I need a small wheeled robot with a webcam on it, as a test bed for the AI software I'm writing. The software stays on the PC, so the robot can trail its cables. The PC has a nine-pin serial port for commands and USB for the picture. It's for ordinary rooms at home. I only need one, this year or any year, and it has to be cheap.

It should fit in a 350 mm cube without the cables and weigh under 1 kg. About 0.1 m/s is fast enough. My software only knows where the robot is from the picture, so it should hold a straight metre without the PC correcting it. I'd also like it to turn about on the spot in 5 seconds, and to drive over its own 4 mm cable. The lens should be at least 200 mm up when it looks level. The camera has to look 80° to each side, and from 40° down to 80° up, at any angle sideways. Leave 30 g spare at the lens for something I may add. I'd also like a soft-ended marker at 280 mm or higher when the camera is level, so people see the thing before they step on it. Plan for a 5 V class supply, 4 W on average and two hours on a charge, with cells I can swap by hand.

A small prototype shop will make it, one piece at a time. There's no money for moulds or dies, and their flat panel stock comes in 200 x 300 mm sheets.

## Design

## What one slow indoor robot must carry

I size at the 1 kg limit, about 10 N. The worst cases are half the weight on one wheel (5 N), a tyre sliding sideways (4 N at a grip of 0.8), and a stalled drive. The energy needed is 4 W x 2 h = 8 Wh.

Axes here: x across, y to the rear, z up from the floor.

## Choices that set the layout

| Question | Taken | Also weighed | Why it loses |
|---|---|---|---|
| Steering | Two driven front wheels, two fixed rear wheels | Rear caster | A 46 mm wheel can't swivel under a deck 38 mm up. A low ball caster fits, but its small ball climbs a cable worse than a 46 mm wheel |
| Drive | Continuous-rotation hobby servos | Gearmotors and motor drivers | More brackets and electronics; the servos share one board with the head |
| Frame | 3 mm plywood | 1.5 mm aluminium | Similar bending stiffness, twice the mass |
| Camera height | Upper deck on two uprights | Single mast | Leaves no shelf for the servo board |
| Supply | Four NiMH AA cells | Alkaline AA | They sag more under four servos |

Tyres on the fixed rear wheels would resist small differences between the front wheels. They would also resist wanted turns, and the half turn asked for decides against them. The rear wheels run on smooth rims.

## Wheels, grip and the slow turn

Each 46 mm wheel turns at 50 rpm at 5 V: π x 0.046 x 50/60 = 0.12 m/s. Nearly spent cells give 4.6 V, less about 0.26 V lost in the supply at 4 W, which leaves about 0.10 m/s.

A tyre slides at 5 N x 0.8 x 23 mm = 0.09 N m, below the servo's steady 0.18 N m. Climbing a round 4 mm cable takes 5 N x 12.5 mm = 0.06 N m, but needs a grip of 0.65. A 30 mm wheel would need 0.84.

For a clean turn on the spot, front grip at 134.5 mm from the centreline must beat rear scrub at 217 mm and also keep the nose from sliding sideways. That takes √(1 + (217/134.5)²) = 1.9 N in front for each newton of scrub. With rear tyres the front wheels would have to carry about 65% of the weight, and I estimate 58%. Without slip a half turn takes 3.5 s. With rear tyres I'd expect about a quarter of that turning rate, so some 14 s.

The rear wheels are therefore smooth 46 mm ABS rims without tyres. At an assumed grip of 0.4 they ask 4.2 x 0.4 x 1.9 = 3.2 N of the front tyres, which hold 5.8 x 0.8 = 4.6 N. The half turn should then take 3.5 x 0.12/0.10 = 4.2 s even on nearly spent cells.

The rims guide the robot little better than a caster, which a 2% speed difference turns about 5° in 1.2 m. So I trim the drive servos to equal speed once the robot is built.

The front wheels hang on the servo outputs. The tyre's middle is 10.9 mm outside the servo's collar. With the sideways force at the floor, that gives 5 x 10.9 + 4 x 23 = 147 N mm, or about 11 MPa in the hollow spline. Brass bears about 100 MPa in endless bending, so stress is no problem, even tripled for the notches between the teeth. But the servo's plastic bush will wear, and its life isn't shown: run a loaded drive and measure the play before release, and give the wheel a bearing of its own if the play grows. A cross horn drives each hub, and a screw and steel clamp hold it.

Each rear wheel has its own 5 mm axle in a 22 mm long bore, so the two turn at different speeds.

## A deck larger than its sheet

In one piece the lower deck would be 232 x 242 mm. I split it into a front deck, 232 x 172 mm with its tongue, and a tail, 82 x 86 mm. They join in a glued dovetail. The battery box lies across the joint with two screws on each side.

The uprights give 89 mm between the decks. A 5 N sideways push puts 5 x 89/4 = 111 N mm into each. At the tenon necks, 23.6 mm wide in all, that is about 3 MPa.

## A head that looks down past its own servo

Two servos with position feedback drive pan and tilt. The tilt axis is 211 mm up, 19.5 mm ahead of the pan axis and 21 mm above the pan horn. The lens centre is 26.5 mm higher, at 238 mm.

- **Tilt:** the head is an estimated 32 g. With the spare 30 g, all taken at the lens face, 0.062 x 9.81 x 0.057 = 0.035 N m, against 0.18 N m.
- **Pan:** 126 g taken at 70 mm has an inertia of 0.0006 kg m². At 0.18 N m it reaches 300°/s in about 20 ms.

One folded bracket holds the tilt servo and the opposite pivot. The pivot bush floats 0.4 mm each way on its screw and is clamped last, where the yoke puts it.

The yoke is 22 mm high so that it passes over the pan servo. The camera clip is the tight spot: I estimate 0.5 mm to the tilt bracket and 1 mm to the pan servo.

A bent wire with a soft ball makes the marker.

## How one copy gets made

Nothing here needs its own tooling.

| Pieces | Material | Process and what it asks |
|---|---|---|
| Decks, tail, uprights, camera plate | Plywood | Routed; corner reliefs, 0.3 mm play in mortises |
| Servo brackets, tilt bracket, yoke | Aluminium 5052-H32 | Laser and brake; one 1.5 mm gauge and bend radius |
| Corner brackets, strap | Steel DC01 | Laser, brake for the corners, zinc |
| Wheel clamps | Stainless 304 | Laser |
| Front and rear hubs, lid knob | ABS | Printed; the rear rims sanded smooth |
| Axle blocks | PETG | Printed, bores reamed |
| Battery box, lid, camera clip | PETG | Printed |
| Rear axles, pivot bush | Stainless 303 | Turned |
| Rod socket | Aluminium 6061-T6 | Turned |
| Head rod | Stainless spring steel 301 | Wire bending |
| Servo board | FR4 | Circuit board |

I buy the servos, horns, tyres, webcam board, cell holders, switch, connectors and fasteners. One servo bracket design serves both wheels and the pan servo.

## Power, leads and tether

Four cells give 4.8 V x 2.4 Ah = 11.5 Wh. Four stalled servos act as about 1.5 ohm. Behind an estimated 0.3 ohm, nearly spent cells at 4.6 V fall to 4.6 x 1.5/1.8 = 3.8 V. The controller's own supply, backed up by a 1000 µF store, is planned to hold down to 3.6 V there, but isn't in the model yet. At 0.42 ohm instead of 0.3 that margin is gone, so the resistance must be measured before release. USB powers the camera separately.

The wheel leads rise outside the frame. The pan lead passes under the strap, and the tilt lead arches over its servo. One tie holds the serial plug and USB cable on the upper deck and another holds the USB cable on the yoke, with a slack loop between them.

## Building it and changing cells

1. Glue the tail to the front deck; fit drives, axle blocks and wheels.
2. Bolt down the battery box.
3. Build the pan stand flat and bolt it to the upper deck; add the pan servo and the board.
4. Glue in the uprights and upper deck.
5. Centre the pan servo, then fit its horn, tilt bracket, tilt servo, yoke and, last, the pivot.
6. Fit the camera, leads, tether and cells.
7. Run the robot along a line without the PC correcting it. Slow the faster drive servo by its pulse until the robot holds the line, and keep that trim in the controller's firmware.

For a cell change, the knob comes off by hand. Lid and cells leave to the rear, through about 55 mm between the lid and the screw ends above. The two supply wires behind the box have to be pushed aside.

## Check against the brief

| Target | Verdict |
|---|---|
| 350 mm cube | Met: 296 wide over the wheel screws, 277 long with the head fully down, 314 high |
| Under 1 kg | Estimated at 800 g without the tether's cables; to be weighed |
| 0.1 m/s | 0.12 at 5 V; about 0.10 on nearly spent cells, with no margin left, so to be tested under load |
| Straight metre | To be tested on the smooth rims with the drive servos trimmed, on carpet too |
| Half turn in 5 s | About 4 s expected, at an assumed grip of 0.4 under the rear rims; to be tested, on carpet too |
| Over a 4 mm cable | Torque is enough and the lowest bracket clears the floor by 11 mm; grip to be tested |
| Lens at 200 mm | Met: 238 |
| Camera angles | Drawn for 90° each side, 45° down to 90° up; the 0.5 mm gap is to be tested |
| 30 g spare | Met on torque: 0.035 N m against 0.18; it has no mount of its own yet |
| Marker at 280 mm | Met: 314 at the top |
| 5 V class, 4 W, two hours | Met on rated capacity: 4.8 V, 11.5 Wh against 8 |
| Cells by hand | Met |
| Serial and USB | Connectors and both cables are drawn; the board's controller circuit is still to be designed and added to the model; firmware is separate |
| 200 x 300 sheets, no moulds or dies | Met |
| Cheap | Not costed: bought parts and the shop's hours must be priced before release |

The power switch is the only stop.

design.py (build123d, millimetres) builds the pieces and their assembly, and ends with product, the parts list, where each made piece names the folder of its shop programs. Its other words: bodies: what moves as one, the first standing still; joins: how the copies of a body hold; joints: a tree, each at 0 in the pose drawn; holds_by: the pair that keeps a setting, or hand, or load; flexible: thin and springy; stops: copies that meet at the end of a range; rolls: how it runs on the floor; cables: drawn only; order: each copy with the way it comes from, and how far; show: about six seconds of the product at work; along: threaded on before the wire is fixed; in_place: wound, tied or threaded where it sits; yearly: how many are made in a year; spec: the ratings, loads, sizes and flows of such a product; drives: what moves each axis; tools: tool points with their payload. Part 1 of 2:

FILE: design.py
"""Willy 1: a tethered plywood robot with two servo-driven wheels and a pan-tilt webcam. Forward is -y, its left side is +x."""

from math import atan, cos, degrees, radians, sin

from build123d import *


UP = (Align.CENTER, Align.CENTER, Align.MIN)
DOWN = (Align.CENTER, Align.CENTER, Align.MAX)
SIDES = (-1, 1)  # right, left

# Stock and holes
PLY = 3
SHEET = 1.5
BEND_R = 1.5
M3_HOLE = 3.4
M2_HOLE = 2.4
PILOT = 1.8  # for 2.2 tapping screws
CLINCH_HOLE = 4.2  # for M3 clinch nuts
WASHER_T = 0.5
NUT_H, LOCK_NUT_H = 2.4, 4
COLLAR_NUT, COLLAR_SCREW = (8, 0.5), (7.5, 0.7)  # diameter and thickness of the collars that stand in for washers
CUTTER_R = 1  # the router's, left in inside corners
PANEL_R = 3
MORTISE_PLAY = 0.3  # plywood strays 0.2 in thickness

# Standard hobby servo: the ears' underside is z = 0, the output is on z, the lead leaves at +x
SERVO_L, SERVO_W = 40.4, 20
SERVO_UP, SERVO_DOWN = 10, 26.7
SERVO_OFFSET = 10.1  # from the middle of the case to the output
EAR_L, EAR_W, EAR_T, EAR_HOLE = 54.5, 18.6, 2.5, 4.4
EAR_PITCH = (49.5, 10)
COLLAR_D, COLLAR_TOP = 13, 11.6
SPLINE_D, SPLINE_TEETH, SPLINE_TOP, SPLINE_HOLE = 5.9, 25, 15.4, 4.8
LEAD_Z = -22.7
WIRE_D, BATTERY_WIRE_D = 1.3, 1.6  # 0.2 and 0.35 mm2
HORN_FOOT, HORN_TOP, HORN_T, HORN_BOSS = 12.1, 17.1, 3, 8.6
HORN_D, HORN_CIRCLE = 21, 14
ARM_REACH, ARM_W = 12.5, 5  # the cross horn inside each front hub
HORN_SCREW_ROOM = 6.5

# Wheels
WHEEL_R, TYRE_W = 23, 22
TYRE_SHOULDER = 4.6
TYRE_WALL = 2.6
TYRE_STRETCH = 1  # on diameter
TREAD_COUNT, TREAD_W, TREAD_L, TREAD_DEPTH = 24, 2.2, 7.5, 1
HUB_SMALL_D, HUB_LARGE_D, HUB_BARREL_D = 30, 35, 37
HUB_W, HUB_INSET, HUB_SEAT = 20.5, 1, 2  # under the tyre
HUB_DISH, HUB_WALL, HUB_RIBS = 1.5, 1.6, 5
CLAMP_REACH, CLAMP_ARM = 11, 5
FRONT_Y, REAR_Y = -137, 80
FRONT_TYRE_X, REAR_HUB_X = 123.5, 64.5  # the sides that show the front hub's small end and the rear hub's floor
RIM_WALL, RIM_CHAMFER = 2, 1  # the rear hubs run without tyres, to slide sideways in turns
AXLE_D, AXLE_END_D, AXLE_GRIP, AXLE_BOSS_D = 5, 3, 12, 8  # each rear wheel has a stub axle of its own
AXLE_KNURL_L, AXLE_CHAMFER, AXLE_PLAY = 6, 0.4, 0.3  # the play is at each end of the block
E_CLIP_D, E_CLIP_T, GROOVE_D, GROOVE_W, GROOVE_Z = 7, 0.6, 3.2, 0.65, 1.5  # DIN 6799

# Servo bracket, the same for both wheels and for pan
BRACKET_L, BRACKET_BACK, BRACKET_FACE = 59, 36, 27
BRACKET_DROP = 15  # from its back to the servo's middle
BRACKET_GAP = SERVO_L + 0.6
BRACKET_RELIEF, BRACKET_CORNER_R = 4, 2
DECK_BOLT_IN, DECK_BOLT_PITCH = 8, 46
STRAP_BOLT_IN, STRAP_BOLT_PITCH = 28, 30

# Lower deck
DECK_Z = WHEEL_R + BRACKET_DROP
DECK_TOP = DECK_Z + PLY
WING_X, FORK_Y, TIP_X = 116, -156, 69
NOTCH_X, NOTCH_Y = 38, -103
TAIL_X, TAIL_Y = 41, 86
DOVETAIL_NECK, DOVETAIL_HEAD, DOVETAIL_L, DOVETAIL_R = 16, 22, 16, 2  # lets every panel come from 200 x 300 sheets
DRIVE_Y = FRONT_Y + SERVO_OFFSET
DRIVE_X = WING_X - SHEET - EAR_T
BLOCK_X, BLOCK_BOLT_Y = 35, (54, 71)
BLOCK_W, BLOCK_FOOT, BLOCK_POST = 10, 3, 10
BLOCK_BORE, BLOCK_BORE_L = 5.1, 22

# Uprights and upper deck
UPRIGHT_X, UPRIGHT_Y, UPRIGHT_H = 53, (-78, -9), 89
TENON_Y, TENON_L = (-63, -24), 14
TAB_Y, TAB_TOP_Y, TAB_H = (-53, -12), -37, 30
UPPER_Z = DECK_TOP + UPRIGHT_H
UPPER_TOP = UPPER_Z + PLY
UPPER_X, UPPER_FRONT, UPPER_KNEE = 64, -89, -6
UPPER_REAR_X, UPPER_REAR = 27, 42

# Head
CORNER_X, CORNER_W, CORNER_BOLT = 47, 14, 12
REAR_CORNER_PITCH = 66  # of the pair behind the strap, about the pan servo's middle
STRAP_W = 14
STRAP_Z = UPPER_TOP + CORNER_BOLT
PAN_X, PAN_Y, PAN_Z = -7, -79, STRAP_Z + STRAP_BOLT_IN  # set low, for the head to pass over it
STRAP_Y = PAN_Y + BRACKET_DROP
PAN_MID_X = PAN_X + SERVO_OFFSET
TILT_RISE, TILT_AHEAD = 21, 19.5  # from the pan horn to the tilt axis: raised, so that the lowered head passes over the pan servo and its ears
TILT_X, TILT_Y, TILT_Z = 2, PAN_Y - TILT_AHEAD, PAN_Z + HORN_TOP + TILT_RISE
TILT_POSE = 7
PIVOT_WALL_X, PIVOT_GAP = -30, 1
PIVOT_WALL_Y = (-12, 27)
SILL_Y, SILL_CHIN = (-15, 7.5), 7  # the tilt servo lies on a sill, whose front is cut back for the yoke to pass
TONGUE_REACH = 9  # under the tilt servo, round the pan horn
YOKE_REACH, YOKE_H = 28, 22  # narrow enough to pass over the pan servo
YOKE_X = (PIVOT_WALL_X - PIVOT_GAP - SHEET, TILT_X + HORN_TOP + SHEET)
BUSH_D, BUSH_L, BUSH_FLANGE_D, BUSH_FLANGE_T = 7, SHEET + 2 * PIVOT_GAP, 9, 1
BUSH_BORE = 3.8  # the bush floats 0.4 on its screw, and is clamped where the yoke puts it, in line with the servo
PIVOT_HOLE = BUSH_D + 0.25

# Camera plate and webcam: x across, y up from the tilt axis, z forward from the yoke's web
PLATE_X, PLATE_TOP = (-29, 15), 45
PLATE_SLOT_X, PLATE_SLOT_H = -8.5, 8
PLATE_NOTCH_X, PLATE_NOTCH_DEPTH = (-1, 9), 4
CAMERA_AT, CAMERA_SIZE, CAMERA_T, CAMERA_SPACER = (-5.5, 26.5), (38, 32), 1.2, 3
CAMERA_BOLTS = [(-16, 12.5), (16, -12.5)]
CAMERA_PLUG_AT, CAMERA_WINDOW = (9.5, -5), (11, 7)
HOLDER_W, HOLDER_H, LENS_D, LENS_TOP = 17, 5, 16, 15
HOLDER_BOLTS = [(s * 11, 0) for s in SIDES]
CLIP_X, CLIP_W, CLIP_WALL = -28, 19, 1.2
CLIP_BARB, CLIP_PLAY, CLIP_PINCH = 0.6, 0.25, 0.2
CLIP_ROOM, CLIP_CROWN = 0.2, 0.7  # the legs' roots clear the plate, and the arched web has room to flatten as they spread
ROD_D, ROD_AT, ROD_BEND_R = 1.6, (6, 35.5), 3
ROD_LEGS, ROD_BENDS = (15.5, 53, 13), (75, 10)
TIP_D, TIP_BALL, TIP_GRIP = 3.4, 5, 10
SOCKET_HOLE, SOCKET_L, SOCKET_BORE = 4, 11, ROD_D + 0.1
SOCKET_D, SOCKET_FLANGE_D = SOCKET_HOLE - 0.1, 9  # the flange is glued to the plate behind the webcam

# Battery box: two bought holders lie above the switch and the fuse, and the cells stand proud of the rim once the lid is off
BOX_AT, BOX_SIZE, BOX_SLOPE, BOX_FLOOR = (5, 12), (72, 68, 28.8), 1, 2
BOX_RIM, BAY = 18, (67, 63)
BOX_BOLTS = [(x, y) for x in (-27, 27) for y in (-22, 22)]
NOSE_SIZE = (36, 20, 16)
CELL_D, CELL_L, CELL_PIP, CELL_PITCH = 14.3, 50.3, (5.1, 1.2), 15  # AA, IEC 61951-2 HR6
TRAY_SIZE, TRAY_WALL, TRAY_FLOOR = (31.5, 58, 14), (1, 1.5), 1.5
TRAY_X, TRAY_Z, TRAY_BOLT_Y, TRAY_SEAT = 17.5, 10, 15, (16, 6)
CONTACT_SIZE, BUTTON_H, GUARD_GAP, GUARD_H = (10, 0.4, 10), 0.4, 6.2, 1.5  # only a cell's pip passes the guards to the plus contact
SPRING_WIRE, SPRING_R, SPRING_TURNS = 0.6, (4.3, 2), 3  # 7.5 long when free: 6 N on a cell as drawn, 4 N on the shortest
TRAY_TAG = (3, 0.3, 7)
WIRE_WAY = (28.5, 6.4, 4.6)  # x, z, diameter
LID_T, LID_GROOVE_X, LID_GROOVE, LUG = 2.6, (7, 15, 23), (4.5, 1.2), (10, 3)
KNOB_Y, KNOB_SIZE = -4, (8, 13, 7)
KNOB_BOLT_Z, KNOB_BOLT_FLATS, KNOB_BOSS = 3, 5.8, (10, 10, 6)  # the lid bolt's head lies in a pocket, and a nut locks it on the boss
PILLAR, PILLAR_PITCH = (3, 7), 21  # a socket passes between them to the nut
SWITCH_AT, SWITCH_PLATE = (14, 6), (22, 11, 0.6)
SWITCH_BODY, SWITCH_TAGS, SWITCH_WALL = (12.7, 6.9, 8), 4.7, 6.5
SWITCH_BOLT, SWITCH_KNOB, SWITCH_TRAVEL = 8.8, (4, 3), 4
FUSE_AT, FUSE_SIZE, FUSE_TAB, FUSE_RIB = (-10.5, -24), (26, 10, 1), 4, 1.6
FUSE_TABS = [(FUSE_AT[0] + s * (FUSE_SIZE[0] - FUSE_TAB) / 2, FUSE_AT[1]) for s in SIDES]

# Servo board
BOARD_AT, BOARD_SIZE, BOARD_R, BOARD_T, BOARD_SPACER = (10, -11), (68, 62), 2, 1.6, 6
BOARD_BOLTS = [(x, y) for x in (-30, 30) for y in (-27, 27)]
BOARD_Z = UPPER_TOP + BOARD_SPACER
PITCH = 2.54
HEADERS = [(28, 15 - 2 * PITCH * k) for k in range(8)]
CHANNEL = {"pan": 0, "tilt": 1, "left": 6, "right": 7}
PLUG_H = 14
TERMINAL_AT, TERMINAL_PITCH = (21.25, 25.5), 3.5
DSUB_W, DSUB_H, DSUB_DEPTH, DSUB_SCREWS = 30.8, 12.5, 12.3, 25  # DE-9, IEC 60807-3
DSUB_PINS = [(2.77 * k, -10.54) for k in (2, 1, 0, -1, -2)] + [(2.77 * k, -7.7) for k in (1.5, 0.5, -0.5, -1.5)]
DSUB_LOCKS = [(s * DSUB_SCREWS / 2, -9.12) for s in SIDES]
HOOD_L, HOOD_W, HOOD_H = 48, 32, 16

# Tether: one tie straps the serial plug down on a rubber pad, and the USB cable on the plug; another holds the USB cable on the yoke
SERIAL_D, USB_D = 4, 3
TIE_W, TIE_T, TIE_HEAD = 2.5, 1, (5, 4.7, 3.6)
TIE_Y, PAD_Y, PAD_D, PAD_H = 33, 35, 12, 6
YOKE_TIE_AT, YOKE_TIE_SLOT = (7.5, 10), (2, 3.5)  # above and ahead of the tilt axis

# Holes that two pieces share
EAR_HOLES = [(-SERVO_OFFSET + a * EAR_PITCH[0] / 2, b * EAR_PITCH[1] / 2) for a in SIDES for b in SIDES]
HORN_HOLES = [(HORN_CIRCLE / 2 * cos(radians(a)), HORN_CIRCLE / 2 * sin(radians(a))) for a in (45, 135, 225, 315)]
DRIVE_BOLTS = [(s * (WING_X - DECK_BOLT_IN), DRIVE_Y + e * DECK_BOLT_PITCH / 2) for s in SIDES for e in SIDES]
BLOCK_BOLTS = [(s * BLOCK_X, y) for s in SIDES for y in BLOCK_BOLT_Y]
BOX_DECK_BOLTS = [(BOX_AT[0] + x, BOX_AT[1] + y) for x, y in BOX_BOLTS]
CORNERS = [(s * CORNER_X, STRAP_Y, -1) for s in SIDES] + [(PAN_MID_X + s * REAR_CORNER_PITCH / 2, STRAP_Y + SHEET, 1) for s in SIDES]  # x, y, the way that the foot points
CORNER_BOLTS = [(x, y + way * CORNER_BOLT) for x, y, way in CORNERS]
BOARD_DECK_BOLTS = [(BOARD_AT[0] + x, BOARD_AT[1] + y) for x, y in BOARD_BOLTS]
STRAP_BOLTS = [(PAN_MID_X + s * STRAP_BOLT_PITCH / 2, STRAP_Y, -1) for s in SIDES] + CORNERS
TIE_HOLES = [(BOARD_AT[0] + s * (HOOD_W / 2 + TIE_T), TIE_Y) for s in SIDES]
TRAY_BOLTS = [(s * TRAY_X, e * TRAY_BOLT_Y) for s in SIDES for e in SIDES]
FRONT_DECK_HOLES = DRIVE_BOLTS + [p for p in BOX_DECK_BOLTS if p[1] < 0]
TAIL_HOLES = BLOCK_BOLTS + [p for p in BOX_DECK_BOLTS if p[1] > 0]
UPPER_HOLES = CORNER_BOLTS + BOARD_DECK_BOLTS + TIE_HOLES
PLATE_HOLES = [(CAMERA_AT[0] + x, CAMERA_AT[1] + y) for x, y in CAMERA_BOLTS]
PLATE_WINDOW_AT = (CAMERA_AT[0] + CAMERA_PLUG_AT[0], CAMERA_AT[1] + CAMERA_PLUG_AT[1])
DECK_MORTISES = [(s * UPRIGHT_X, y, TENON_L) for s in SIDES for y in TENON_Y]
UPPER_MORTISES = [(s * UPRIGHT_X, sum(TAB_Y) / 2, TAB_Y[1] - TAB_Y[0]) for s in SIDES]
DOGBONE = 0.65  # from a mortise's sides to the centre of its corner relief


# Plywood frame

def mirrored(half):
    """A whole outline, anticlockwise, from the points of its +x half."""
    return [*half, *[(-x, y) for x, y in reversed(half)]]


def rounded(corners):
    """An outline through (x, y, radius) corners."""
    with BuildSketch() as outline:
        Polygon(*[c[:2] for c in corners], align=None)
        for x, y, r in corners:
            if r:
                fillet(outline.vertices().sort_by_distance((x, y, 0))[0], r)
    return outline.sketch


def symmetric(half):
    return rounded([*half, *[(-x, y, r) for x, y, r in reversed(half)]])


def mortises(places):
    """Slots for the uprights, with reliefs for their square corners."""
    with BuildSketch() as slots:
        for x, y, length in places:
            with Locations((x, y)):
                Rectangle(PLY + MORTISE_PLAY, length + MORTISE_PLAY)
                with GridLocations(PLY + MORTISE_PLAY - 2 * DOGBONE, length + MORTISE_PLAY - 2 * DOGBONE, 2, 2):
                    Circle(CUTTER_R)
    return slots.sketch


def drilled(points, d):
    with BuildSketch() as holes:
        with Locations(*points):
            Circle(d / 2)
    return holes.sketch


def make_front_deck():
    with BuildPart() as deck:
        extrude(symmetric([(NOTCH_X, NOTCH_Y, PANEL_R), (TIP_X, FORK_Y, PANEL_R), (WING_X, FORK_Y, PANEL_R), (WING_X, 0, PANEL_R),
                           (DOVETAIL_NECK, 0, DOVETAIL_R), (DOVETAIL_HEAD, DOVETAIL_L, DOVETAIL_R)]), amount=PLY)
        extrude(mortises(DECK_MORTISES), amount=PLY, mode=Mode.SUBTRACT)
        extrude(drilled(FRONT_DECK_HOLES, M3_HOLE), amount=PLY, mode=Mode.SUBTRACT)
    return deck.part


def make_tail():
    play = MORTISE_PLAY / 2
    with BuildPart() as tail:
        extrude(symmetric([(DOVETAIL_HEAD + play, DOVETAIL_L + play, DOVETAIL_R), (DOVETAIL_NECK + play, 0, DOVETAIL_R), (TAIL_X, 0, 0), (TAIL_X, TAIL_Y, PANEL_R)]), amount=PLY)
        extrude(drilled(TAIL_HOLES, M3_HOLE), amount=PLY, mode=Mode.SUBTRACT)
    return tail.part


def make_upright():
    """Lies flat: x runs along the robot, y up from the lower deck."""
    (front, rear), (tab_front, tab_rear) = UPRIGHT_Y, TAB_Y
    relief = CUTTER_R + 0.1
    tenons = [p for y in TENON_Y for p in ((y - TENON_L / 2, 0, 0), (y - TENON_L / 2, -PLY, 0), (y + TENON_L / 2, -PLY, 0), (y + TENON_L / 2, 0, 0))]
    with BuildPart() as upright:
        extrude(rounded([(front, 0, 0), *tenons, (rear, 0, 0), (rear, UPRIGHT_H, 0), (tab_rear, UPRIGHT_H, 0), (tab_rear, UPRIGHT_H + TAB_H, 2), (TAB_TOP_Y, UPRIGHT_H + TAB_H, 6),
                         (tab_front, UPRIGHT_H + PLY + 1, 0), (tab_front, UPRIGHT_H, 0), (front, UPRIGHT_H, 0)]), amount=PLY)
        roots = [(y + s * TENON_L / 2, -relief) for y in TENON_Y for s in SIDES] + [(y, UPRIGHT_H + relief) for y in TAB_Y]
        extrude(drilled(roots, 2 * relief), amount=PLY, mode=Mode.SUBTRACT)  # reliefs inside the joints
    return upright.part


def make_upper_deck():
    with BuildPart() as deck:
        extrude(symmetric([(UPPER_X, UPPER_FRONT, PANEL_R), (UPPER_X, UPPER_KNEE, 2 * PANEL_R), (UPPER_REAR_X, UPPER_REAR, 2 * PANEL_R)]), amount=PLY)
        extrude(mortises(UPPER_MORTISES), amount=PLY, mode=Mode.SUBTRACT)
        extrude(drilled(UPPER_HOLES, M3_HOLE), amount=PLY, mode=Mode.SUBTRACT)
    return deck.part


def make_camera_plate():
    (right, left), (a, b), edge = PLATE_X, PLATE_NOTCH_X, YOKE_H / 2
    floor, inside = PLATE_TOP - PLATE_NOTCH_DEPTH, CUTTER_R + 0.2
    with BuildPart() as plate:
        extrude(rounded([(right, -edge, 0), (left, -edge, 4), (left, PLATE_TOP, 2.5), (b, PLATE_TOP, 2), (b, floor, inside), (a, floor, inside), (a, PLATE_TOP, 2), (right, PLATE_TOP, PANEL_R),
                         (right, edge + PLATE_SLOT_H, 2), (PLATE_SLOT_X + inside, edge + PLATE_SLOT_H, inside), (PLATE_SLOT_X + inside, edge, inside), (right, edge, 0)]), amount=PLY)
        with BuildSketch():
            with Locations(PLATE_WINDOW_AT):
                RectangleRounded(*CAMERA_WINDOW, 1.5)
            add(drilled(PLATE_HOLES, M2_HOLE))
            add(drilled([ROD_AT], SOCKET_HOLE))
        extrude(amount=PLY, mode=Mode.SUBTRACT)
    return plate.part


# Sheet metal

def angle(along, up):
    """The section of a bent angle: its outer faces lie on the two axes."""
    return rounded([(0, 0, BEND_R + SHEET), (along, 0, 0), (along, SHEET, 0), (SHEET, SHEET, BEND_R), (SHEET, up, 0), (0, up, 0)])


def channel(a, b, up):
    """The section of a bent channel from x = a to b."""
    return rounded([(a, 0, BEND_R + SHEET), (b, 0, BEND_R + SHEET), (b, up, 0), (b - SHEET, up, 0), (b - SHEET, SHEET, BEND_R), (a + SHEET, SHEET, BEND_R), (a + SHEET, up, 0), (a, up, 0)])


BRACKET_DECK_HOLES = [(DECK_BOLT_IN, s * DECK_BOLT_PITCH / 2) for s in SIDES]
BRACKET_STRAP_HOLES = [(STRAP_BOLT_IN, s * STRAP_BOLT_PITCH / 2) for s in SIDES]
BRACKET_FACE_HOLES = [(x + SERVO_OFFSET, BRACKET_DROP + y) for x, y in EAR_HOLES]


def make_servo_bracket():
    """The back lies on z = 0, the two tabs for the servo's ears on x = 0."""
    with BuildPart() as bracket:
        with BuildSketch(Plane.XZ):
            add(angle(BRACKET_BACK, BRACKET_FACE))
        extrude(amount=BRACKET_L / 2, both=True)
        Box(2 * BRACKET_RELIEF, BRACKET_GAP, BRACKET_FACE, align=UP, mode=Mode.SUBTRACT)
        fillet(bracket.edges().filter_by(Axis.Z).group_by(Axis.X)[-1] + bracket.edges().filter_by(Axis.X).group_by(Axis.Z)[-1], BRACKET_CORNER_R)
        extrude(drilled(BRACKET_DECK_HOLES, CLINCH_HOLE) + drilled(BRACKET_STRAP_HOLES, M3_HOLE), amount=SHEET, mode=Mode.SUBTRACT)
        extrude(Plane.YZ * drilled(BRACKET_FACE_HOLES, CLINCH_HOLE), amount=SHEET, mode=Mode.SUBTRACT)
    return bracket.part


def make_corner_bracket():
    leg = CORNER_BOLT + CORNER_W / 2
    with BuildPart() as bracket:
        with BuildSketch(Plane.XZ):
            add(angle(leg, leg))
        extrude(amount=CORNER_W / 2, both=True)
        for plane in (Plane.XY, Plane.YZ.rotated((90, 0, 0))):
            with BuildSketch(plane):
                SlotCenterToCenter(2 * CORNER_BOLT, CORNER_W)
                with Locations((CORNER_BOLT, 0)):
                    Circle(M3_HOLE / 2, mode=Mode.SUBTRACT)
            extrude(amount=leg, both=True, mode=Mode.INTERSECT)
    return bracket.part


def make_strap():
    with BuildPart() as strap:
        with BuildSketch():
            SlotCenterToCenter(2 * CORNER_X, STRAP_W)
            add(drilled([(x, 0) for x, _, _ in STRAP_BOLTS], CLINCH_HOLE), mode=Mode.SUBTRACT)
        extrude(amount=SHEET)
    return strap.part


# The tilt bracket's origin is the middle of the pan horn's top
TILT_WALLS = (PIVOT_WALL_X - PAN_X, TILT_X - PAN_X)
TILT_MID_Y = SERVO_OFFSET - TILT_AHEAD
TILT_HEIGHT = TILT_RISE + SERVO_W / 2
TILT_TAB_HOLES = [(-TILT_AHEAD - x, TILT_RISE + y) for x, y in EAR_HOLES]
TAB_FRONT, TAB_GAP, TAB_REAR = TILT_MID_Y - BRACKET_L / 2, [TILT_MID_Y + s * BRACKET_GAP / 2 for s in SIDES], TILT_MID_Y + BRACKET_L / 2
SILL_FRONT, SILL_REAR = (y - TILT_AHEAD for y in SILL_Y)
SILL_Z = TILT_RISE - SERVO_W / 2
TONGUE_Y = (SILL_REAR + SHEET, TAB_GAP[1] - SHEET)


def make_tilt_bracket():
    wall, tabs = TILT_WALLS
    with BuildPart() as bracket:
        with BuildSketch(Plane.XZ.offset(-TILT_MID_Y)):
            add(channel(wall, tabs, TILT_HEIGHT))
        extrude(amount=BRACKET_L / 2, both=True)
        with BuildSketch(Plane.YZ.offset(tabs)):
            Polygon((SILL_REAR, 0), (TAB_GAP[1], 0), (TAB_GAP[1], TILT_HEIGHT), (TAB_GAP[0], TILT_HEIGHT), (TAB_GAP[0], SILL_Z), (SILL_REAR, SILL_Z), align=None)
        extrude(amount=-BRACKET_RELIEF, mode=Mode.SUBTRACT)
        with BuildSketch(Plane.YZ.offset(tabs)):
            Polygon((TAB_FRONT, 0), (SILL_FRONT, 0), (SILL_FRONT, SILL_CHIN), (TAB_FRONT, SILL_Z), align=None)
        extrude(amount=wall - tabs, mode=Mode.SUBTRACT)
        for y, side in zip(PIVOT_WALL_Y, (Align.MAX, Align.MIN)):
            with Locations((wall, y - TILT_AHEAD)):
                Box(2 * BRACKET_RELIEF, BRACKET_L, TILT_HEIGHT, align=(Align.CENTER, side, Align.MIN), mode=Mode.SUBTRACT)
        fillet(bracket.edges().filter_by(Axis.X).group_by(Axis.Z)[-1], BRACKET_CORNER_R)
        with Locations((0, TONGUE_Y[0])):
            Box(TONGUE_REACH, TONGUE_Y[1] - TONGUE_Y[0], SHEET, align=Align.MIN)
        extrude(drilled(HORN_HOLES, M2_HOLE) + drilled([(0, 0)], HORN_SCREW_ROOM), amount=SHEET, mode=Mode.SUBTRACT)
        extrude(Plane.YZ.offset(tabs) * drilled(TILT_TAB_HOLES, CLINCH_HOLE), amount=-SHEET, mode=Mode.SUBTRACT)
        extrude(Plane.YZ.offset(wall) * drilled([(-TILT_AHEAD, TILT_RISE)], CLINCH_HOLE), amount=SHEET, mode=Mode.SUBTRACT)
    return bracket.part


def make_yoke():
    """The web's front lies on z = 0, the legs rise to the tilt axis."""
    right, left = YOKE_X
    with BuildPart() as yoke:
        with BuildSketch(Plane.XZ):
            add(channel(right, left, YOKE_REACH + YOKE_H / 2))
        extrude(amount=YOKE_H / 2, both=True)
        with BuildSketch(Plane.YZ.offset(right)):
            SlotCenterToCenter(2 * YOKE_REACH, YOKE_H, rotation=90)
        extrude(amount=left - right, mode=Mode.INTERSECT)
        extrude(Plane.YZ.offset(right) * drilled([(0, YOKE_REACH)], PIVOT_HOLE), amount=SHEET, mode=Mode.SUBTRACT)
        extrude(Plane.YZ.offset(left) * Pos(0, YOKE_REACH) * (drilled(HORN_HOLES, M2_HOLE) + drilled([(0, 0)], HORN_SCREW_ROOM)), amount=-SHEET, mode=Mode.SUBTRACT)
        with BuildSketch(Plane.YZ.offset(left)):
            with Locations((-YOKE_TIE_AT[0], YOKE_REACH - YOKE_TIE_AT[1])):
                RectangleRounded(*YOKE_TIE_SLOT, 0.5)
        extrude(amount=-SHEET, mode=Mode.SUBTRACT)
    return yoke.part


def clamp_outline():
    with BuildSketch() as star:
        with PolarLocations((CLAMP_REACH - CLAMP_ARM / 2) / 2, 3):
            SlotCenterToCenter(CLAMP_REACH - CLAMP_ARM / 2, CLAMP_ARM)
        fillet(star.vertices().sort_by_distance((0, 0, 0))[:3], 6)
        Circle(M3_HOLE / 2, mode=Mode.SUBTRACT)
    return star.sketch


def make_wheel_clamp():
    with BuildPart() as clamp:
        extrude(clamp_outline(), amount=SHEET)
    return clamp.part


# Wheels: z = 0 is the small end of hub and tyre

def tyre_room():
    """What the tyre encloses, as half a section."""
    inside = WHEEL_R - TYRE_WALL
    a, b = HUB_INSET + HUB_SEAT, HUB_INSET + HUB_W - HUB_SEAT
    small, large = (HUB_SMALL_D - TYRE_STRETCH) / 2, (HUB_LARGE_D - TYRE_STRETCH) / 2
    return rounded([(0, 0, 0), (small, 0, 0), (small, a, 0), (inside, a, 2), (inside, b, 2), (large, b, 0), (large, TYRE_W, 0), (0, TYRE_W, 0)])


def make_tyre():
    """A bought model car tyre."""
    with BuildPart() as tyre:
        Cylinder(WHEEL_R, TYRE_W, align=UP)
        fillet(tyre.edges().filter_by(GeomType.CIRCLE), TYRE_SHOULDER)
        for z, stagger in ((TREAD_L / 2, 0), (TYRE_W - TREAD_L / 2, 180 / TREAD_COUNT)):
            with Locations((0, 0, z)):
                with PolarLocations(WHEEL_R, TREAD_COUNT, start_angle=stagger + 90 / TREAD_COUNT):
                    Box(2 * TREAD_DEPTH, TREAD_W, TREAD_L, mode=Mode.SUBTRACT)
        revolve(Plane.XZ * tyre_room(), Axis.Z, mode=Mode.SUBTRACT)
    return tyre.part


def hub_blank():
    """Two bead seats with a barrel between them."""
    small, large, barrel = HUB_SMALL_D / 2, HUB_LARGE_D / 2, HUB_BARREL_D / 2
    with BuildPart() as blank:
        with BuildSketch(Plane.XZ):
            Polygon((0, 0), (small - 0.4, 0), (small, 0.4), (small, HUB_SEAT), (barrel, HUB_SEAT + barrel - small), (barrel, HUB_W - HUB_SEAT), (large, HUB_W - HUB_SEAT), (large, HUB_W), (0, HUB_W), align=None)
        revolve(axis=Axis.Z)
    return blank.part


def cross(reach, width, boss):
    with BuildSketch() as arms:
        SlotOverall(2 * reach, width)
        SlotOverall(2 * reach, width, rotation=90)
        Circle(boss / 2)
    return arms.sketch


def make_front_hub():
    pocket = DRIVE_X + HORN_TOP - FRONT_TYRE_X - HUB_INSET
    with BuildPart() as hub:
        add(hub_blank())
        extrude(cross(ARM_REACH + 0.2, ARM_W + 0.4, HORN_BOSS + 0.6), amount=pocket, mode=Mode.SUBTRACT)  # keyed on the horn
        with Locations((0, 0, pocket)):
            Cone(HORN_BOSS / 2 + 0.3, M3_HOLE / 2, 3, align=UP, mode=Mode.SUBTRACT)  # a roof that needs no support
        with Locations((0, 0, HUB_W)):
            Cone(HUB_LARGE_D / 2 - HUB_WALL - HUB_DISH, HUB_LARGE_D / 2 - HUB_WALL, HUB_DISH, align=DOWN, mode=Mode.SUBTRACT)
            Hole(M3_HOLE / 2)
    return hub.part


AXLE_BOSS_L = REAR_HUB_X - BLOCK_X - BLOCK_BORE_L / 2 - AXLE_PLAY
AXLE_SHOULDER = GROOVE_Z + GROOVE_W + BLOCK_BORE_L + 2 * AXLE_PLAY  # the hub is pressed home against it
AXLE_L = AXLE_SHOULDER + AXLE_GRIP
AXLE_SEAT = AXLE_END_D - 0.05


def make_rear_hub():
    """A smooth rim that runs on the floor itself; its floor lies on z = 0."""
    inside, floor, rib_top = WHEEL_R - RIM_WALL, 2.4, HUB_W - 3  # the axle block reaches 2 into the rim
    with BuildPart() as hub:
        Cylinder(WHEEL_R, HUB_W, align=UP)
        chamfer(hub.edges().filter_by(GeomType.CIRCLE), RIM_CHAMFER)
        with Locations((0, 0, floor)):
            Cylinder(inside, HUB_W, align=UP, mode=Mode.SUBTRACT)
        with BuildSketch(Plane.XZ):
            Polygon((0, floor), (inside + 0.5, floor), (inside + 0.5, rib_top), (0, rib_top), align=None)
        rib = extrude(amount=HUB_WALL / 2, both=True, mode=Mode.PRIVATE)
        with PolarLocations(0, HUB_RIBS):
            add(rib)
        Cylinder(AXLE_BOSS_D / 2, AXLE_BOSS_L, align=UP)
        Cone(4.5, 3.9, 0.6, align=UP, mode=Mode.SUBTRACT)
        with Locations((0, 0, AXLE_BOSS_L)):
            CounterSinkHole(AXLE_SEAT / 2, AXLE_SEAT / 2 + 0.3, AXLE_GRIP + 1.5, 90)
    return hub.part


def make_rear_axle():
    """The clip's end lies on z = 0, the knurled end for the hub is up."""
    with BuildPart() as axle:
        Cylinder(AXLE_D / 2, AXLE_SHOULDER, align=UP)
        Cylinder(AXLE_END_D / 2, AXLE_L, align=UP)
        rims = axle.edges().filter_by(GeomType.CIRCLE).sort_by(Axis.Z)
        chamfer([rims[0], rims[-1]], AXLE_CHAMFER)
        with BuildSketch(Plane.XZ):
            with Locations((GROOVE_D / 2, GROOVE_Z)):
                Rectangle(AXLE_D, GROOVE_W, align=Align.MIN)
        revolve(axis=Axis.Z, mode=Mode.SUBTRACT)
    return axle.part


def make_axle_block():
    """Its foot lies on z = 0; x runs along the robot, from the axle."""
    front = BLOCK_BOLT_Y[0] - REAR_Y - BLOCK_W / 2
    with BuildPart() as block:
        with BuildSketch(Plane.XZ):
            add(rounded([(front, 0, 0), (BLOCK_POST / 2, 0, 0), (BLOCK_POST / 2, BRACKET_DROP + BLOCK_POST / 2, 4), (-BLOCK_POST / 2, BRACKET_DROP + BLOCK_POST / 2, 4),
                         (-BLOCK_POST / 2, BLOCK_FOOT, 0.6), (front, BLOCK_FOOT, 0)]))
        extrude(amount=BLOCK_BORE_L / 2, both=True)
        with BuildSketch(Plane.YZ):
            Polygon(*mirrored([(BLOCK_W / 2, 0), (BLOCK_W / 2, BLOCK_FOOT + 1), (BLOCK_BORE_L / 2, BLOCK_FOOT + 1 + (BLOCK_BORE_L - BLOCK_W) / 2), (BLOCK_BORE_L / 2, BRACKET_DROP + BLOCK_POST)]), align=None)
        extrude(amount=front, both=True, mode=Mode.INTERSECT)
        with Locations(*[Plane((0, s * BLOCK_BORE_L / 2, BRACKET_DROP), z_dir=(0, s, 0)) for s in SIDES]):
            CounterSinkHole(BLOCK_BORE / 2, BLOCK_BORE / 2 + 0.4, BLOCK_BORE_L, 90)
        extrude(drilled([(y - REAR_Y, 0) for y in BLOCK_BOLT_Y], M3_HOLE), amount=BLOCK_FOOT, mode=Mode.SUBTRACT)
    return block.part


# Small pieces of the head

BUSH_CHAMFER = 0.3


def flanged_bush(d, length, flange_d, bore):
    with BuildPart() as bush:
        Cylinder(d / 2, length, align=UP)
        chamfer(bush.edges().filter_by(GeomType.CIRCLE).sort_by(Axis.Z)[-1], BUSH_CHAMFER)
        Cylinder(flange_d / 2, BUSH_FLANGE_T, align=DOWN)
        Hole(bore / 2)
    return bush.part


def make_pivot_bush():
    return flanged_bush(BUSH_D, BUSH_L, BUSH_FLANGE_D, BUSH_BORE)


def make_rod_socket():
    return flanged_bush(SOCKET_D, SOCKET_L, SOCKET_FLANGE_D, SOCKET_BORE)


def make_camera_clip():
    """Holds the plate on the yoke's web, and pinches its rear edge: x is up, y forward, z across."""
    edge, root = YOKE_H / 2 - CLIP_PINCH, YOKE_H / 2 + CLIP_ROOM
    out, face = edge + CLIP_WALL, PLY + CLIP_WALL
    catch = -SHEET - CLIP_PLAY
    tip = catch - 2.4
    with BuildPart() as clip:
        with BuildSketch() as section:
            with BuildLine():
                Polyline((root, PLY), (edge, 0), (edge, catch), (edge - CLIP_BARB, catch), (edge - CLIP_BARB, catch - 0.5), (edge + 0.3, tip), (out, tip), (root + CLIP_WALL, face))
                mirror(about=Plane.YZ)
                for x, y in ((root, PLY), (root + CLIP_WALL, face)):
                    SagittaArc((-x, y), (x, y), CLIP_CROWN)
            make_face()
            fillet(section.vertices().group_by(Axis.Y)[-1], CLIP_WALL)
        extrude(amount=CLIP_W)
    return clip.part


def rod_points():
    points, heading = [Vector()], 0
    for leg, bend in zip(ROD_LEGS, (0, *ROD_BENDS)):
        heading += bend
        points.append(points[-1] + Vector(cos(radians(heading)), sin(radians(heading))) * leg)
    return points


def make_head_rod():
    with BuildPart() as rod:
        with BuildLine():
            FilletPolyline(*rod_points(), radius=ROD_BEND_R)
        with BuildSketch(Plane.YZ):
            Circle(ROD_D / 2)
        sweep()
    return rod.part


def make_rod_tip():
    """A bought soft cap with a ball end; the wire's end lies on z = 0."""
    with BuildPart() as tip:
        Cylinder(TIP_D / 2, TIP_GRIP, align=DOWN)
        with Locations((0, 0, 1)):
            Sphere(TIP_BALL / 2)
        Cylinder(ROD_D / 2 - 0.04, TIP_GRIP, align=DOWN, mode=Mode.SUBTRACT)
    return tip.part


# Battery box

LUGS = [(0, e * (BOX_SIZE[1] + BAY[1]) / 4) for e in SIDES]
LUG_T = (BOX_SIZE[1] - BAY[1]) / 2


def box_wall(half_bottom, half_top, high):
    """The outside of box or lid, with its leaning sides."""
    with BuildPart() as wall:
        with BuildSketch(Plane.XZ):
            Polygon(*mirrored([(half_bottom, 0), (half_top, high)]), align=None)
        extrude(amount=BOX_SIZE[1] / 2, both=True)
        fillet(wall.edges().filter_by(lambda e: abs(e.tangent_at().Z) > 0.9), 3)
    return wall.part


RIM_X = BOX_SIZE[0] / 2 - BOX_SLOPE * BOX_RIM / BOX_SIZE[2]


def make_battery_box():
    wide, long, high = BOX_SIZE
    with BuildPart() as box:
        add(box_wall(wide / 2, RIM_X, BOX_RIM))
        with BuildSketch(Plane.YZ.offset(-NOSE_SIZE[0] / 2)):
            add(rounded([(long / 2, 0, 0), (long / 2 + NOSE_SIZE[1], 0, 0), (long / 2 + NOSE_SIZE[1], NOSE_SIZE[2] - 5, 2), (long / 2, NOSE_SIZE[2], 0)]))
        extrude(amount=NOSE_SIZE[0])
        with Locations((0, long / 2 + NOSE_SIZE[1] / 2 - 1, BOX_FLOOR)):
            with GridLocations(NOSE_SIZE[0] / 3 - 0.6, 0, 3, 1):
                Box(NOSE_SIZE[0] / 3 - 2.6, NOSE_SIZE[1] - 2, high, align=UP, mode=Mode.SUBTRACT)
        # The bay and all in it
        with BuildSketch(Plane.XY.offset(BOX_FLOOR)):
            RectangleRounded(*BAY, 1)
        extrude(amount=high, mode=Mode.SUBTRACT)
        with Locations(*[(x, y, TRAY_Z) for x, y in TRAY_BOLTS]):
            Box(*TRAY_SEAT, TRAY_Z, align=DOWN)
            Hole(PILOT / 2, 6)
        with Locations((0, KNOB_Y)):
            Box(*KNOB_BOSS, align=UP)
            Hole(M3_HOLE / 2)
            with GridLocations(0, PILLAR_PITCH, 1, 2):  # the knob draws the lid down on these
                Box(*PILLAR, high - LID_T, align=UP)
        with BuildSketch():
            with Locations((0, KNOB_Y)):
                RegularPolygon(KNOB_BOLT_FLATS / 2, 6, major_radius=False)
        extrude(amount=KNOB_BOLT_Z, mode=Mode.SUBTRACT)
        with Locations((0, KNOB_Y, KNOB_BOLT_Z)):  # two bridging layers carry the bolt's seat
            Box(M3_HOLE, KNOB_BOLT_FLATS, 0.2, align=UP, mode=Mode.SUBTRACT)
            Box(M3_HOLE, M3_HOLE, 0.4, align=UP, mode=Mode.SUBTRACT)
        with Locations(*FUSE_TABS):  # ribs that keep the fuse's chip off the floor
            Box(FUSE_TAB, FUSE_SIZE[1] / 2, BOX_FLOOR + FUSE_RIB, align=UP)
        with Locations(*[(x, y, BOX_RIM) for x, y in LUGS]):
            Box(LUG[0], LUG_T, LUG[1], align=UP)
        extrude(drilled(BOX_BOLTS, M3_HOLE), amount=BOX_FLOOR, mode=Mode.SUBTRACT)
        extrude(Plane.XZ.offset(-long / 2) * drilled([WIRE_WAY[:2]], WIRE_WAY[2]), amount=LUG_T, mode=Mode.SUBTRACT)
        sill, lintel = (SWITCH_AT[1] + s * (SWITCH_BODY[1] / 2 + 0.2) for s in SIDES)
        jamb, arch = SWITCH_BODY[0] / 2 + 0.2, 1.7
        with Locations((SWITCH_AT[0], -long / 2)):
            Box(SWITCH_PLATE[0] + 2, SWITCH_WALL, TRAY_Z - 1, align=(Align.CENTER, Align.MIN, Align.MIN))
        with BuildSketch(Plane.XZ.offset(long / 2)):
            with Locations((SWITCH_AT[0], 0)):
                Polygon(*mirrored([(jamb, sill), (jamb, lintel), (jamb - arch, lintel + arch)]), align=None)
                with Locations(*[(s * SWITCH_BOLT, SWITCH_AT[1]) for s in SIDES]):
                    Circle(PILOT / 2)
        extrude(amount=-SWITCH_WALL, mode=Mode.SUBTRACT)
    return box.part


def make_battery_lid():
    """Its top lies on z = 0; grooves leave the ribs."""
    wide, long, high = BOX_SIZE
    with BuildPart() as lid:
        add(box_wall(wide / 2 - BOX_SLOPE, RIM_X, high - BOX_RIM))
        chamfer(lid.edges().group_by(Axis.Z)[0], 2)
        with BuildSketch(Plane.XY.offset(LID_T)):
            RectangleRounded(*BAY, 1)
        extrude(amount=high, mode=Mode.SUBTRACT)
        with BuildSketch():
            with Locations(*[(s * x, 0) for x in LID_GROOVE_X for s in SIDES]):
                SlotOverall(long - 10, LID_GROOVE[0], rotation=90)
        extrude(amount=LID_GROOVE[1], mode=Mode.SUBTRACT)
        with Locations(*[(x, y, high - BOX_RIM) for x, y in LUGS]):
            Box(LUG[0] + 0.6, LUG_T, LUG[1] + 0.4, align=DOWN, mode=Mode.SUBTRACT)
        with Locations((0, KNOB_Y)):
            Hole(M3_HOLE / 2)
    return lid.part


def make_lid_knob():
    """Its top lies on z = 0; the insert goes in from above."""
    wide, long, high = KNOB_SIZE
    with BuildPart() as knob:
        with BuildSketch():
            SlotOverall(long, wide, rotation=90)
        extrude(amount=high)
        chamfer(knob.edges().group_by(Axis.Z)[0], 0.8)
        with Locations((0, 0, high)):
            Hole(2, high - 1)
    return knob.part


def make_servo_board():
    with BuildPart() as board:
        with BuildSketch():
            RectangleRounded(*BOARD_SIZE, BOARD_R)
            add(drilled(BOARD_BOLTS, 3.2), mode=Mode.SUBTRACT)
            add(drilled([(x + k * PITCH, y) for x, y in HEADERS for k in (-1, 0, 1)], 1), mode=Mode.SUBTRACT)
            add(drilled([(TERMINAL_AT[0] + s * TERMINAL_PITCH / 2, TERMINAL_AT[1]) for s in SIDES], 1.2), mode=Mode.SUBTRACT)
            with Locations((0, BOARD_SIZE[1] / 2)):
                add(drilled(DSUB_PINS, 1), mode=Mode.SUBTRACT)
                add(drilled(DSUB_LOCKS, 3.2), mode=Mode.SUBTRACT)
        extrude(amount=BOARD_T)
    return board.part


# Bought: servos

def make_servo_case():
    """Gear cover, body and bottom lid; motor, four gears, potentiometer and driver board are inside."""
    with BuildPart() as case:
        with Locations((-SERVO_OFFSET, 0, -SERVO_DOWN)):
            Box(SERVO_L, SERVO_W, SERVO_UP + SERVO_DOWN, align=UP)
        chamfer(case.edges().filter_by(Axis.Y).group_by(Axis.Z)[-1].sort_by(Axis.X)[0], 3)
        fillet(case.edges().filter_by(Axis.Z), 1)
        for z in (-3, LEAD_Z + 1.2):  # seams
            with BuildSketch(Plane.XY.offset(z)):
                with Locations((-SERVO_OFFSET, 0)):
                    Rectangle(SERVO_L + 1, SERVO_W + 1)
                    RectangleRounded(SERVO_L - 0.6, SERVO_W - 0.6, 0.7, mode=Mode.SUBTRACT)
            extrude(amount=0.3, mode=Mode.SUBTRACT)
        with BuildSketch():
            with Locations((-SERVO_OFFSET, 0)):
                RectangleRounded(EAR_L, EAR_W, 1.6)
            add(drilled(EAR_HOLES, EAR_HOLE), mode=Mode.SUBTRACT)
        extrude(amount=EAR_T)
        with BuildSketch(Plane.XY.offset(SERVO_UP)):
            Circle(COLLAR_D / 2)
            with Locations((-8, 0)):
                Circle(5)
        extrude(amount=COLLAR_TOP - SERVO_UP)
        with Locations((0, 0, COLLAR_TOP)):
            Hole(SPLINE_D / 2 + 0.05, 5)
        with Locations((-SERVO_OFFSET, 0, -SERVO_DOWN)):
            with GridLocations(SERVO_L - 5, SERVO_W - 5, 2, 2):  # heads of the four case screws
                Cylinder(1.9, 1.5, align=UP, mode=Mode.SUBTRACT)
                Cylinder(1.6, 1.5, align=UP)
                Box(2.2, 0.5, 0.7, align=UP, mode=Mode.SUBTRACT)
                Box(0.5, 2.2, 0.7, align=UP, mode=Mode.SUBTRACT)
        with Locations((SERVO_L / 2 - SERVO_OFFSET, 0, LEAD_Z)):
            Box(2, 3 * WIRE_D + 0.6, WIRE_D + 0.6, mode=Mode.SUBTRACT)
    return case.part


def spline(play=0):
    half = 180 / SPLINE_TEETH
    with BuildSketch() as teeth:
        Polygon(*[Vector(SPLINE_D / 2 + play - 0.3 * (k % 2)).rotate(Axis.Z, k * half) for k in range(2 * SPLINE_TEETH)], align=None)
    return teeth.sketch


def make_servo_output():
    with BuildPart() as output:
        with Locations((0, 0, HORN_FOOT)):
            Cylinder(SPLINE_D / 2, HORN_FOOT - COLLAR_TOP + 4.9, align=DOWN)
        extrude(Pos(0, 0, HORN_FOOT) * spline(), amount=SPLINE_TOP - HORN_FOOT)
        with Locations((0, 0, SPLINE_TOP)):
            Hole(1.5, SPLINE_HOLE)
    return output.part


def horn(outline):
    with BuildPart() as part:
        extrude(Pos(0, 0, HORN_TOP) * outline, amount=-HORN_T)
        with Locations((0, 0, HORN_FOOT)):
            Cylinder(HORN_BOSS / 2, HORN_TOP - HORN_FOOT, align=UP)
            Hole(1.6)
        extrude(Pos(0, 0, HORN_FOOT) * spline(0.02), amount=SPLINE_TOP - HORN_FOOT, mode=Mode.SUBTRACT)
    return part.part


def make_cross_horn():
    return horn(cross(ARM_REACH, ARM_W, HORN_BOSS))


def make_round_horn():
    return horn(drilled([(0, 0)], HORN_D) - drilled(HORN_HOLES, PILOT))


# Bought: webcam, with the back of its board on z = 0

def make_camera_board():
    with BuildPart() as board:
        with BuildSketch() as outline:
            Rectangle(*CAMERA_SIZE)
            chamfer(outline.vertices(), 2.5)
            add(drilled(CAMERA_BOLTS, 2.2) + drilled(HOLDER_BOLTS, M2_HOLE), mode=Mode.SUBTRACT)
            add(drilled([(s * CAMERA_SIZE[0] / 2, 7) for s in SIDES], 3), mode=Mode.SUBTRACT)
        extrude(amount=CAMERA_T)
    return board.part


def make_camera_chips():
    with BuildPart() as chips:
        with Locations((3.5, 12, CAMERA_T), (-3, -12, CAMERA_T)):
            with GridLocations(3.6, 2.6, 6, 2):
                Box(2.8, 1.6, 0.8, align=UP)
        with Locations((0, 0, CAMERA_T)):
            Box(9, 9, 1.2, align=UP)  # image sensor
            with GridLocations(21, 9, 2, 2):
                Box(2.6, 2.4, 1, align=UP)
    return chips.part


def make_camera_capacitor():
    with BuildPart() as capacitor:
        with Locations((-10.5, 12, CAMERA_T)):
            Box(3.5, 5.5, 2, align=UP)
    return capacitor.part


def make_lens_holder():
    with BuildPart() as holder:
        with BuildSketch(Plane.XY.offset(CAMERA_T)):  # a low frame joins the ears to the corners
            add(symmetric([(13, -HOLDER_W / 2, 4), (17, 0, 3), (13, HOLDER_W / 2, 4)]))
            offset(amount=-1.5, mode=Mode.SUBTRACT)
        extrude(amount=2.5)
        with BuildSketch(Plane.XY.offset(CAMERA_T)):
            SlotOverall(32, 5.5)
            add(drilled(HOLDER_BOLTS, PILOT), mode=Mode.SUBTRACT)
        extrude(amount=4.6)
        with Locations((0, 0, CAMERA_T)):
            Box(HOLDER_W, HOLDER_W, HOLDER_H, align=UP)
            Cylinder(7, HOLDER_H + 4, align=UP)
            Box(12, 12, 3, align=UP, mode=Mode.SUBTRACT)
            Hole(6)  # M12 x 0.5 lens mount
    return holder.part


def make_lens():
    with BuildPart() as lens:
        with Locations((0, 0, CAMERA_T + LENS_TOP)):
            Cylinder(LENS_D / 2, 4, align=DOWN)
            with PolarLocations(LENS_D / 2, 20):
                Box(0.7, 1, 4, align=DOWN, mode=Mode.SUBTRACT)
            Cylinder(6, LENS_TOP - 4, align=DOWN)
            Cone(2.5, 6, 1.5, align=DOWN, mode=Mode.SUBTRACT)
            Hole(2.5)
    return lens.part


def make_lens_glass():
    with BuildPart() as glass:
        with Locations((0, 0, CAMERA_T + LENS_TOP - 1.2)):
            Cylinder(2.5, 6, align=DOWN)
        fillet(glass.edges().group_by(Axis.Z)[-1], 1)
    return glass.part


def make_camera_plug():
    with BuildPart() as plug:
        with Locations(CAMERA_PLUG_AT):
            Box(CAMERA_WINDOW[0] - 2, CAMERA_WINDOW[1] - 2.5, CAMERA_SPACER + PLY, align=DOWN)
    return plug.part


# Bought: electrics, standing on the board's top

def make_header_pins():
    with BuildPart() as pins:
        with Locations((0, 0, -3)):
            with GridLocations(PITCH, 0, 3, 1):
                Box(0.64, 0.64, 9 + PITCH, align=UP)
    return pins.part


def make_header_bar():
    with BuildPart() as bar:
        Box(3 * PITCH, PITCH, PITCH, align=UP)
        add(make_header_pins(), mode=Mode.SUBTRACT)
    return bar.part


def make_servo_plug():
    with BuildPart() as plug:
        with Locations((0, 0, PITCH)):
            Box(7.9, 2.7, PLUG_H, align=UP)
        chamfer(plug.edges().filter_by(Axis.Z).group_by(Axis.Y)[0], 0.6)  # key
        with Locations((0, 0, PITCH)):
            with GridLocations(PITCH, 0, 3, 1):
                Box(0.61, 0.64, 7, align=UP, mode=Mode.SUBTRACT)  # sprung contacts
    return plug.part


def make_terminal_block():
    with BuildPart() as block:
        with Locations((0, 0.7)):
            Box(2 * TERMINAL_PITCH, 7.6, 9, align=UP)
        chamfer(block.edges().filter_by(Axis.X).group_by(Axis.Z)[-1], 1.2)
        with GridLocations(TERMINAL_PITCH, 0, 2, 1):
            Cylinder(0.5, 3.5, align=DOWN)
            with Locations((0, 0, 9)):
                Hole(1.3, 1)
            with Locations((0, 4.5, 3)):
                Box(2.4, 5, 2.8, mode=Mode.SUBTRACT)
    return block.part


def dee(grow):
    """The D of a DE-9 shell."""
    return symmetric([(7.4 + grow, -3.95 - grow, 2 + grow), (8.8 + grow, 3.95 + grow, 2 + grow)])


DSUB_FACE = Plane((0, 0, DSUB_H / 2), (-1, 0, 0), (0, 1, 0))


def make_serial_socket():
    with BuildPart() as socket:
        Box(DSUB_W, DSUB_DEPTH, DSUB_H, align=(Align.CENTER, Align.MAX, Align.MIN))
        with Locations(*[(s * DSUB_SCREWS / 2, -3, 2.5) for s in SIDES]):
            Box(6, DSUB_DEPTH, DSUB_H, align=(Align.CENTER, Align.MAX, Align.MIN), mode=Mode.SUBTRACT)
        extrude(drilled(DSUB_PINS, 0.7) + drilled(DSUB_LOCKS, 3), amount=-3.2)
    return socket.part


def make_serial_socket_shell():
    with BuildPart() as shell:
        with BuildSketch(DSUB_FACE):
            RectangleRounded(DSUB_W, DSUB_H, 1)
        extrude(amount=0.8)
        extrude(DSUB_FACE * dee(0), amount=6.6)
        with BuildSketch(DSUB_FACE):
            with GridLocations(DSUB_SCREWS, 0, 2, 1):
                RegularPolygon(2.4, 6, major_radius=False)
        extrude(amount=5.6)
    return shell.part


def make_serial_plug_shell():
    with BuildPart() as shell:
        with BuildSketch(DSUB_FACE.offset(6.6)):
            RectangleRounded(DSUB_W, DSUB_H, 1)
        extrude(amount=0.8)
        extrude(DSUB_FACE.offset(1) * (dee(0.4) - dee(-0.015)), amount=5.6)
    return shell.part


def make_serial_plug_hood():
    with BuildPart() as hood:
        with BuildSketch(Plane.XY.offset(DSUB_H / 2)):
            add(symmetric([(HOOD_W / 2, 7.4, 0), (HOOD_W / 2, 21, 1), (9.5, 22, 1), (9.5, 33, 3), (6, 40, 1)]))
        extrude(amount=HOOD_H / 2, both=True)
        chamfer(hood.edges().group_by(Axis.Z)[0] + hood.edges().group_by(Axis.Z)[-1], 0.8)
        with Locations(DSUB_FACE.offset(39)):
            Cone(5, 3.2, HOOD_L - 39, align=UP)  # strain relief
        with Locations(DSUB_FACE.offset(20)):
            with GridLocations(DSUB_SCREWS + 1, 0, 2, 1):
                Cylinder(2.8, 17, align=UP)  # thumb screws
    return hood.part

def make_switch_frame():
    wide, high, deep = SWITCH_BODY
    with BuildPart() as frame:
        with BuildSketch():
            RectangleRounded(*SWITCH_PLATE[:2], 1)
            add(drilled([(s * SWITCH_BOLT, 0) for s in SIDES], M2_HOLE), mode=Mode.SUBTRACT)
        extrude(amount=SWITCH_PLATE[2])
        Box(wide, high, deep, align=DOWN)
        Box(SWITCH_KNOB[0] + SWITCH_TRAVEL, SWITCH_KNOB[1] + 0.2, 8, mode=Mode.SUBTRACT)
        with Locations((0, 0, -deep)):
            with GridLocations(SWITCH_TAGS, 0, 3, 1):
                Box(0.5, 2, 3.5, align=DOWN)  # solder tags
    return frame.part


def make_switch_slider():
    with BuildPart() as slider:
        with Locations((0, 0, -4)):
            Box(*SWITCH_KNOB, 8.6, align=UP)
    return slider.part


def make_battery_fuse():
    """A polymer chip between two nickel solder tabs."""
    long, wide, high = FUSE_SIZE
    with BuildPart() as fuse:
        Box(long, wide / 2, 0.2, align=UP)
        Box(long - 2 * FUSE_TAB, wide, high, align=UP)
    return fuse.part


def tie(corners, head):
    """A cable tie, drawn tight round what these corners enclose; the cables run along z."""
    with BuildPart() as strap:
        with BuildSketch():
            inside = add(rounded(corners))
            offset(amount=TIE_T)
            add(inside, mode=Mode.SUBTRACT)
        extrude(amount=TIE_W / 2, both=True)
        with Locations(head):
            Box(*TIE_HEAD, align=UP)
    return strap.part


HOOD_TOP = BOARD_Z + BOARD_T + (DSUB_H + HOOD_H) / 2 - UPPER_Z
YOKE_TIE_U = YOKE_TIE_AT[0] + YOKE_TIE_SLOT[0] / 2


def make_cable_tie():
    """Round the upper deck, whose underside is y = 0, the serial plug and the USB cable."""
    x = HOOD_W / 2
    return tie([(-x, 0, 0), (x, 0, 0), (x, HOOD_TOP + USB_D, USB_D / 2), (-x, HOOD_TOP - 0.1, 0.8)], Plane.XZ)


def make_camera_tie():
    """Through the slot in the yoke's left leg and round the USB cable, which lies on the leg's edge at y = 0."""
    slot, r = YOKE_TIE_U - YOKE_H / 2, USB_D / 2
    return tie([(-SHEET / 2, slot, 0), (SHEET / 2, slot, 0), (r + 0.3, USB_D, r - 0.1), (-r - 0.3, USB_D, r - 0.1)], Plane((r + TIE_T / 2, r, 0), (0, 1, 0), (1, 0, 0)))


def make_plug_pad():
    with BuildPart() as pad:
        Cylinder(PAD_D / 2, PAD_H, align=DOWN)
        fillet(pad.edges().group_by(Axis.Z)[0], 1)
    return pad.part


# Bought: a holder for two cells, which lie along y; its underside is z = 0

CELL_Z = TRAY_FLOOR + CELL_D / 2
TRAY_END = TRAY_SIZE[1] / 2 - TRAY_WALL[1]
CELL_FOOT = CELL_L - TRAY_END + CONTACT_SIZE[1] + BUTTON_H  # from the middle to a cell's minus end
BAYS = [(-CELL_PITCH / 2, 1), (CELL_PITCH / 2, -1)]  # x, the way that plus points


def make_cell_holder():
    wide, long, high = TRAY_SIZE
    with BuildPart() as tray:
        Box(wide, long, high, align=UP)
        fillet(tray.edges().filter_by(Axis.Z), 1)
        with Locations((0, 0, TRAY_FLOOR)):
            Box(wide - 2 * TRAY_WALL[0], 2 * TRAY_END, high, align=UP, mode=Mode.SUBTRACT)
            Box(3, 2 * TRAY_BOLT_Y - 8, 3, align=UP)  # parts the cells
        with Locations((0, 0, high)):
            Box(wide, long / 2, high / 2, align=DOWN, mode=Mode.SUBTRACT)  # room for fingers
        for x, way in BAYS:
            with Locations((x, way * (TRAY_END - (CONTACT_SIZE[1] + GUARD_H) / 2), 0)):
                with GridLocations(GUARD_GAP + 2, 0, 2, 1):
                    Box(2, GUARD_H - CONTACT_SIZE[1], high, align=UP)
            with Locations((x, way * 20, TRAY_FLOOR), (x, -way * 20, TRAY_FLOOR)):  # moulded plus and minus
                Box(6, 1.2, 0.3, align=DOWN, mode=Mode.SUBTRACT)
            with Locations((x, way * 20, TRAY_FLOOR)):
                Box(1.2, 6, 0.3, align=DOWN, mode=Mode.SUBTRACT)
            extrude(Plane.XZ.offset(TRAY_END) * drilled([(x, CELL_Z)], TRAY_TAG[0]), amount=TRAY_WALL[1], mode=Mode.SUBTRACT)
        extrude(drilled([(0, e * TRAY_BOLT_Y) for e in SIDES], M2_HOLE), amount=TRAY_FLOOR, mode=Mode.SUBTRACT)
    return tray.part


def make_cell_contacts():
    """A conical spring at each minus, a button at each plus; one strip links the rear pair, and the front pair end in solder tags."""
    wide, thick, high = CONTACT_SIZE
    fitted = TRAY_END - thick - CELL_FOOT
    coil = Helix(fitted / SPRING_TURNS, fitted, SPRING_R[0], cone_angle=-degrees(atan((SPRING_R[0] - SPRING_R[1]) / fitted)))
    with BuildPart() as spring:
        with BuildSketch(Plane(coil @ 0, z_dir=coil % 0)):
            Circle(SPRING_WIRE / 2)
        sweep(path=coil, is_frenet=True)
    with BuildPart() as contacts:
        with Locations((0, TRAY_END - thick / 2, CELL_Z)):
            Box(CELL_PITCH + wide, thick, high)
        for x, way in BAYS:
            with Locations((x, thick / 2 - TRAY_END, CELL_Z)):
                Box(wide, thick, high)
            extrude(Plane.XZ.offset(TRAY_END) * drilled([(x, CELL_Z)], TRAY_TAG[0]), amount=TRAY_WALL[1])
            with Locations((x, -TRAY_SIZE[1] / 2, CELL_Z + 2)):
                Box(TRAY_TAG[0] + 1, *TRAY_TAG[1:], align=(Align.CENTER, Align.MAX, Align.MAX))
            with Locations(Plane((x, way * (TRAY_END - thick), CELL_Z), z_dir=(0, -way, 0))):
                Cylinder(2, BUTTON_H, align=UP)
            with Locations(Plane((x, -way * (TRAY_END - thick), CELL_Z), z_dir=(0, way, 0))):
                add(spring.part)
    return contacts.part


# Bought: standard parts

def make_screw(d, length):
    """ISO 7045 pan head, cross recess."""
    head_d, head_h = {2: (4, 1.6), 2.2: (4.2, 1.8), 3: (5.6, 2.4)}[d]
    with BuildPart() as screw:
        Cylinder(head_d / 2, head_h, align=UP)
        fillet(screw.edges().group_by(Axis.Z)[-1], head_h / 2)
        with Locations((0, 0, head_h)):
            Box(d, d / 5, head_h / 2, align=DOWN, mode=Mode.SUBTRACT)
            Box(d / 5, d, head_h / 2, align=DOWN, mode=Mode.SUBTRACT)
        Cylinder(d / 2, length, align=DOWN)
    return screw.part


def make_collar_screw(length):
    """DIN 967 M3: the washer is part of the head."""
    with BuildPart() as screw:
        add(make_screw(3, length))
        Cylinder(COLLAR_SCREW[0] / 2, COLLAR_SCREW[1], align=UP)
    return screw.part


def make_hex_bolt(length):
    with BuildPart() as bolt:
        with BuildSketch():
            RegularPolygon(2.75, 6, major_radius=False)
        extrude(amount=2)
        Cylinder(1.5, length, align=DOWN)
    return bolt.part


def make_nut(d):
    flats, high = {2: (4, 1.6), 3: (5.5, NUT_H)}[d]
    with BuildPart() as nut:
        with BuildSketch():
            RegularPolygon(flats / 2, 6, major_radius=False)
            Circle(d / 2, mode=Mode.SUBTRACT)
        extrude(amount=high)
    return nut.part


def make_lock_nut():
    with BuildPart() as nut:
        add(make_nut(3))
        Cylinder(2.5, LOCK_NUT_H, align=UP)
        Hole(1.5)
    return nut.part
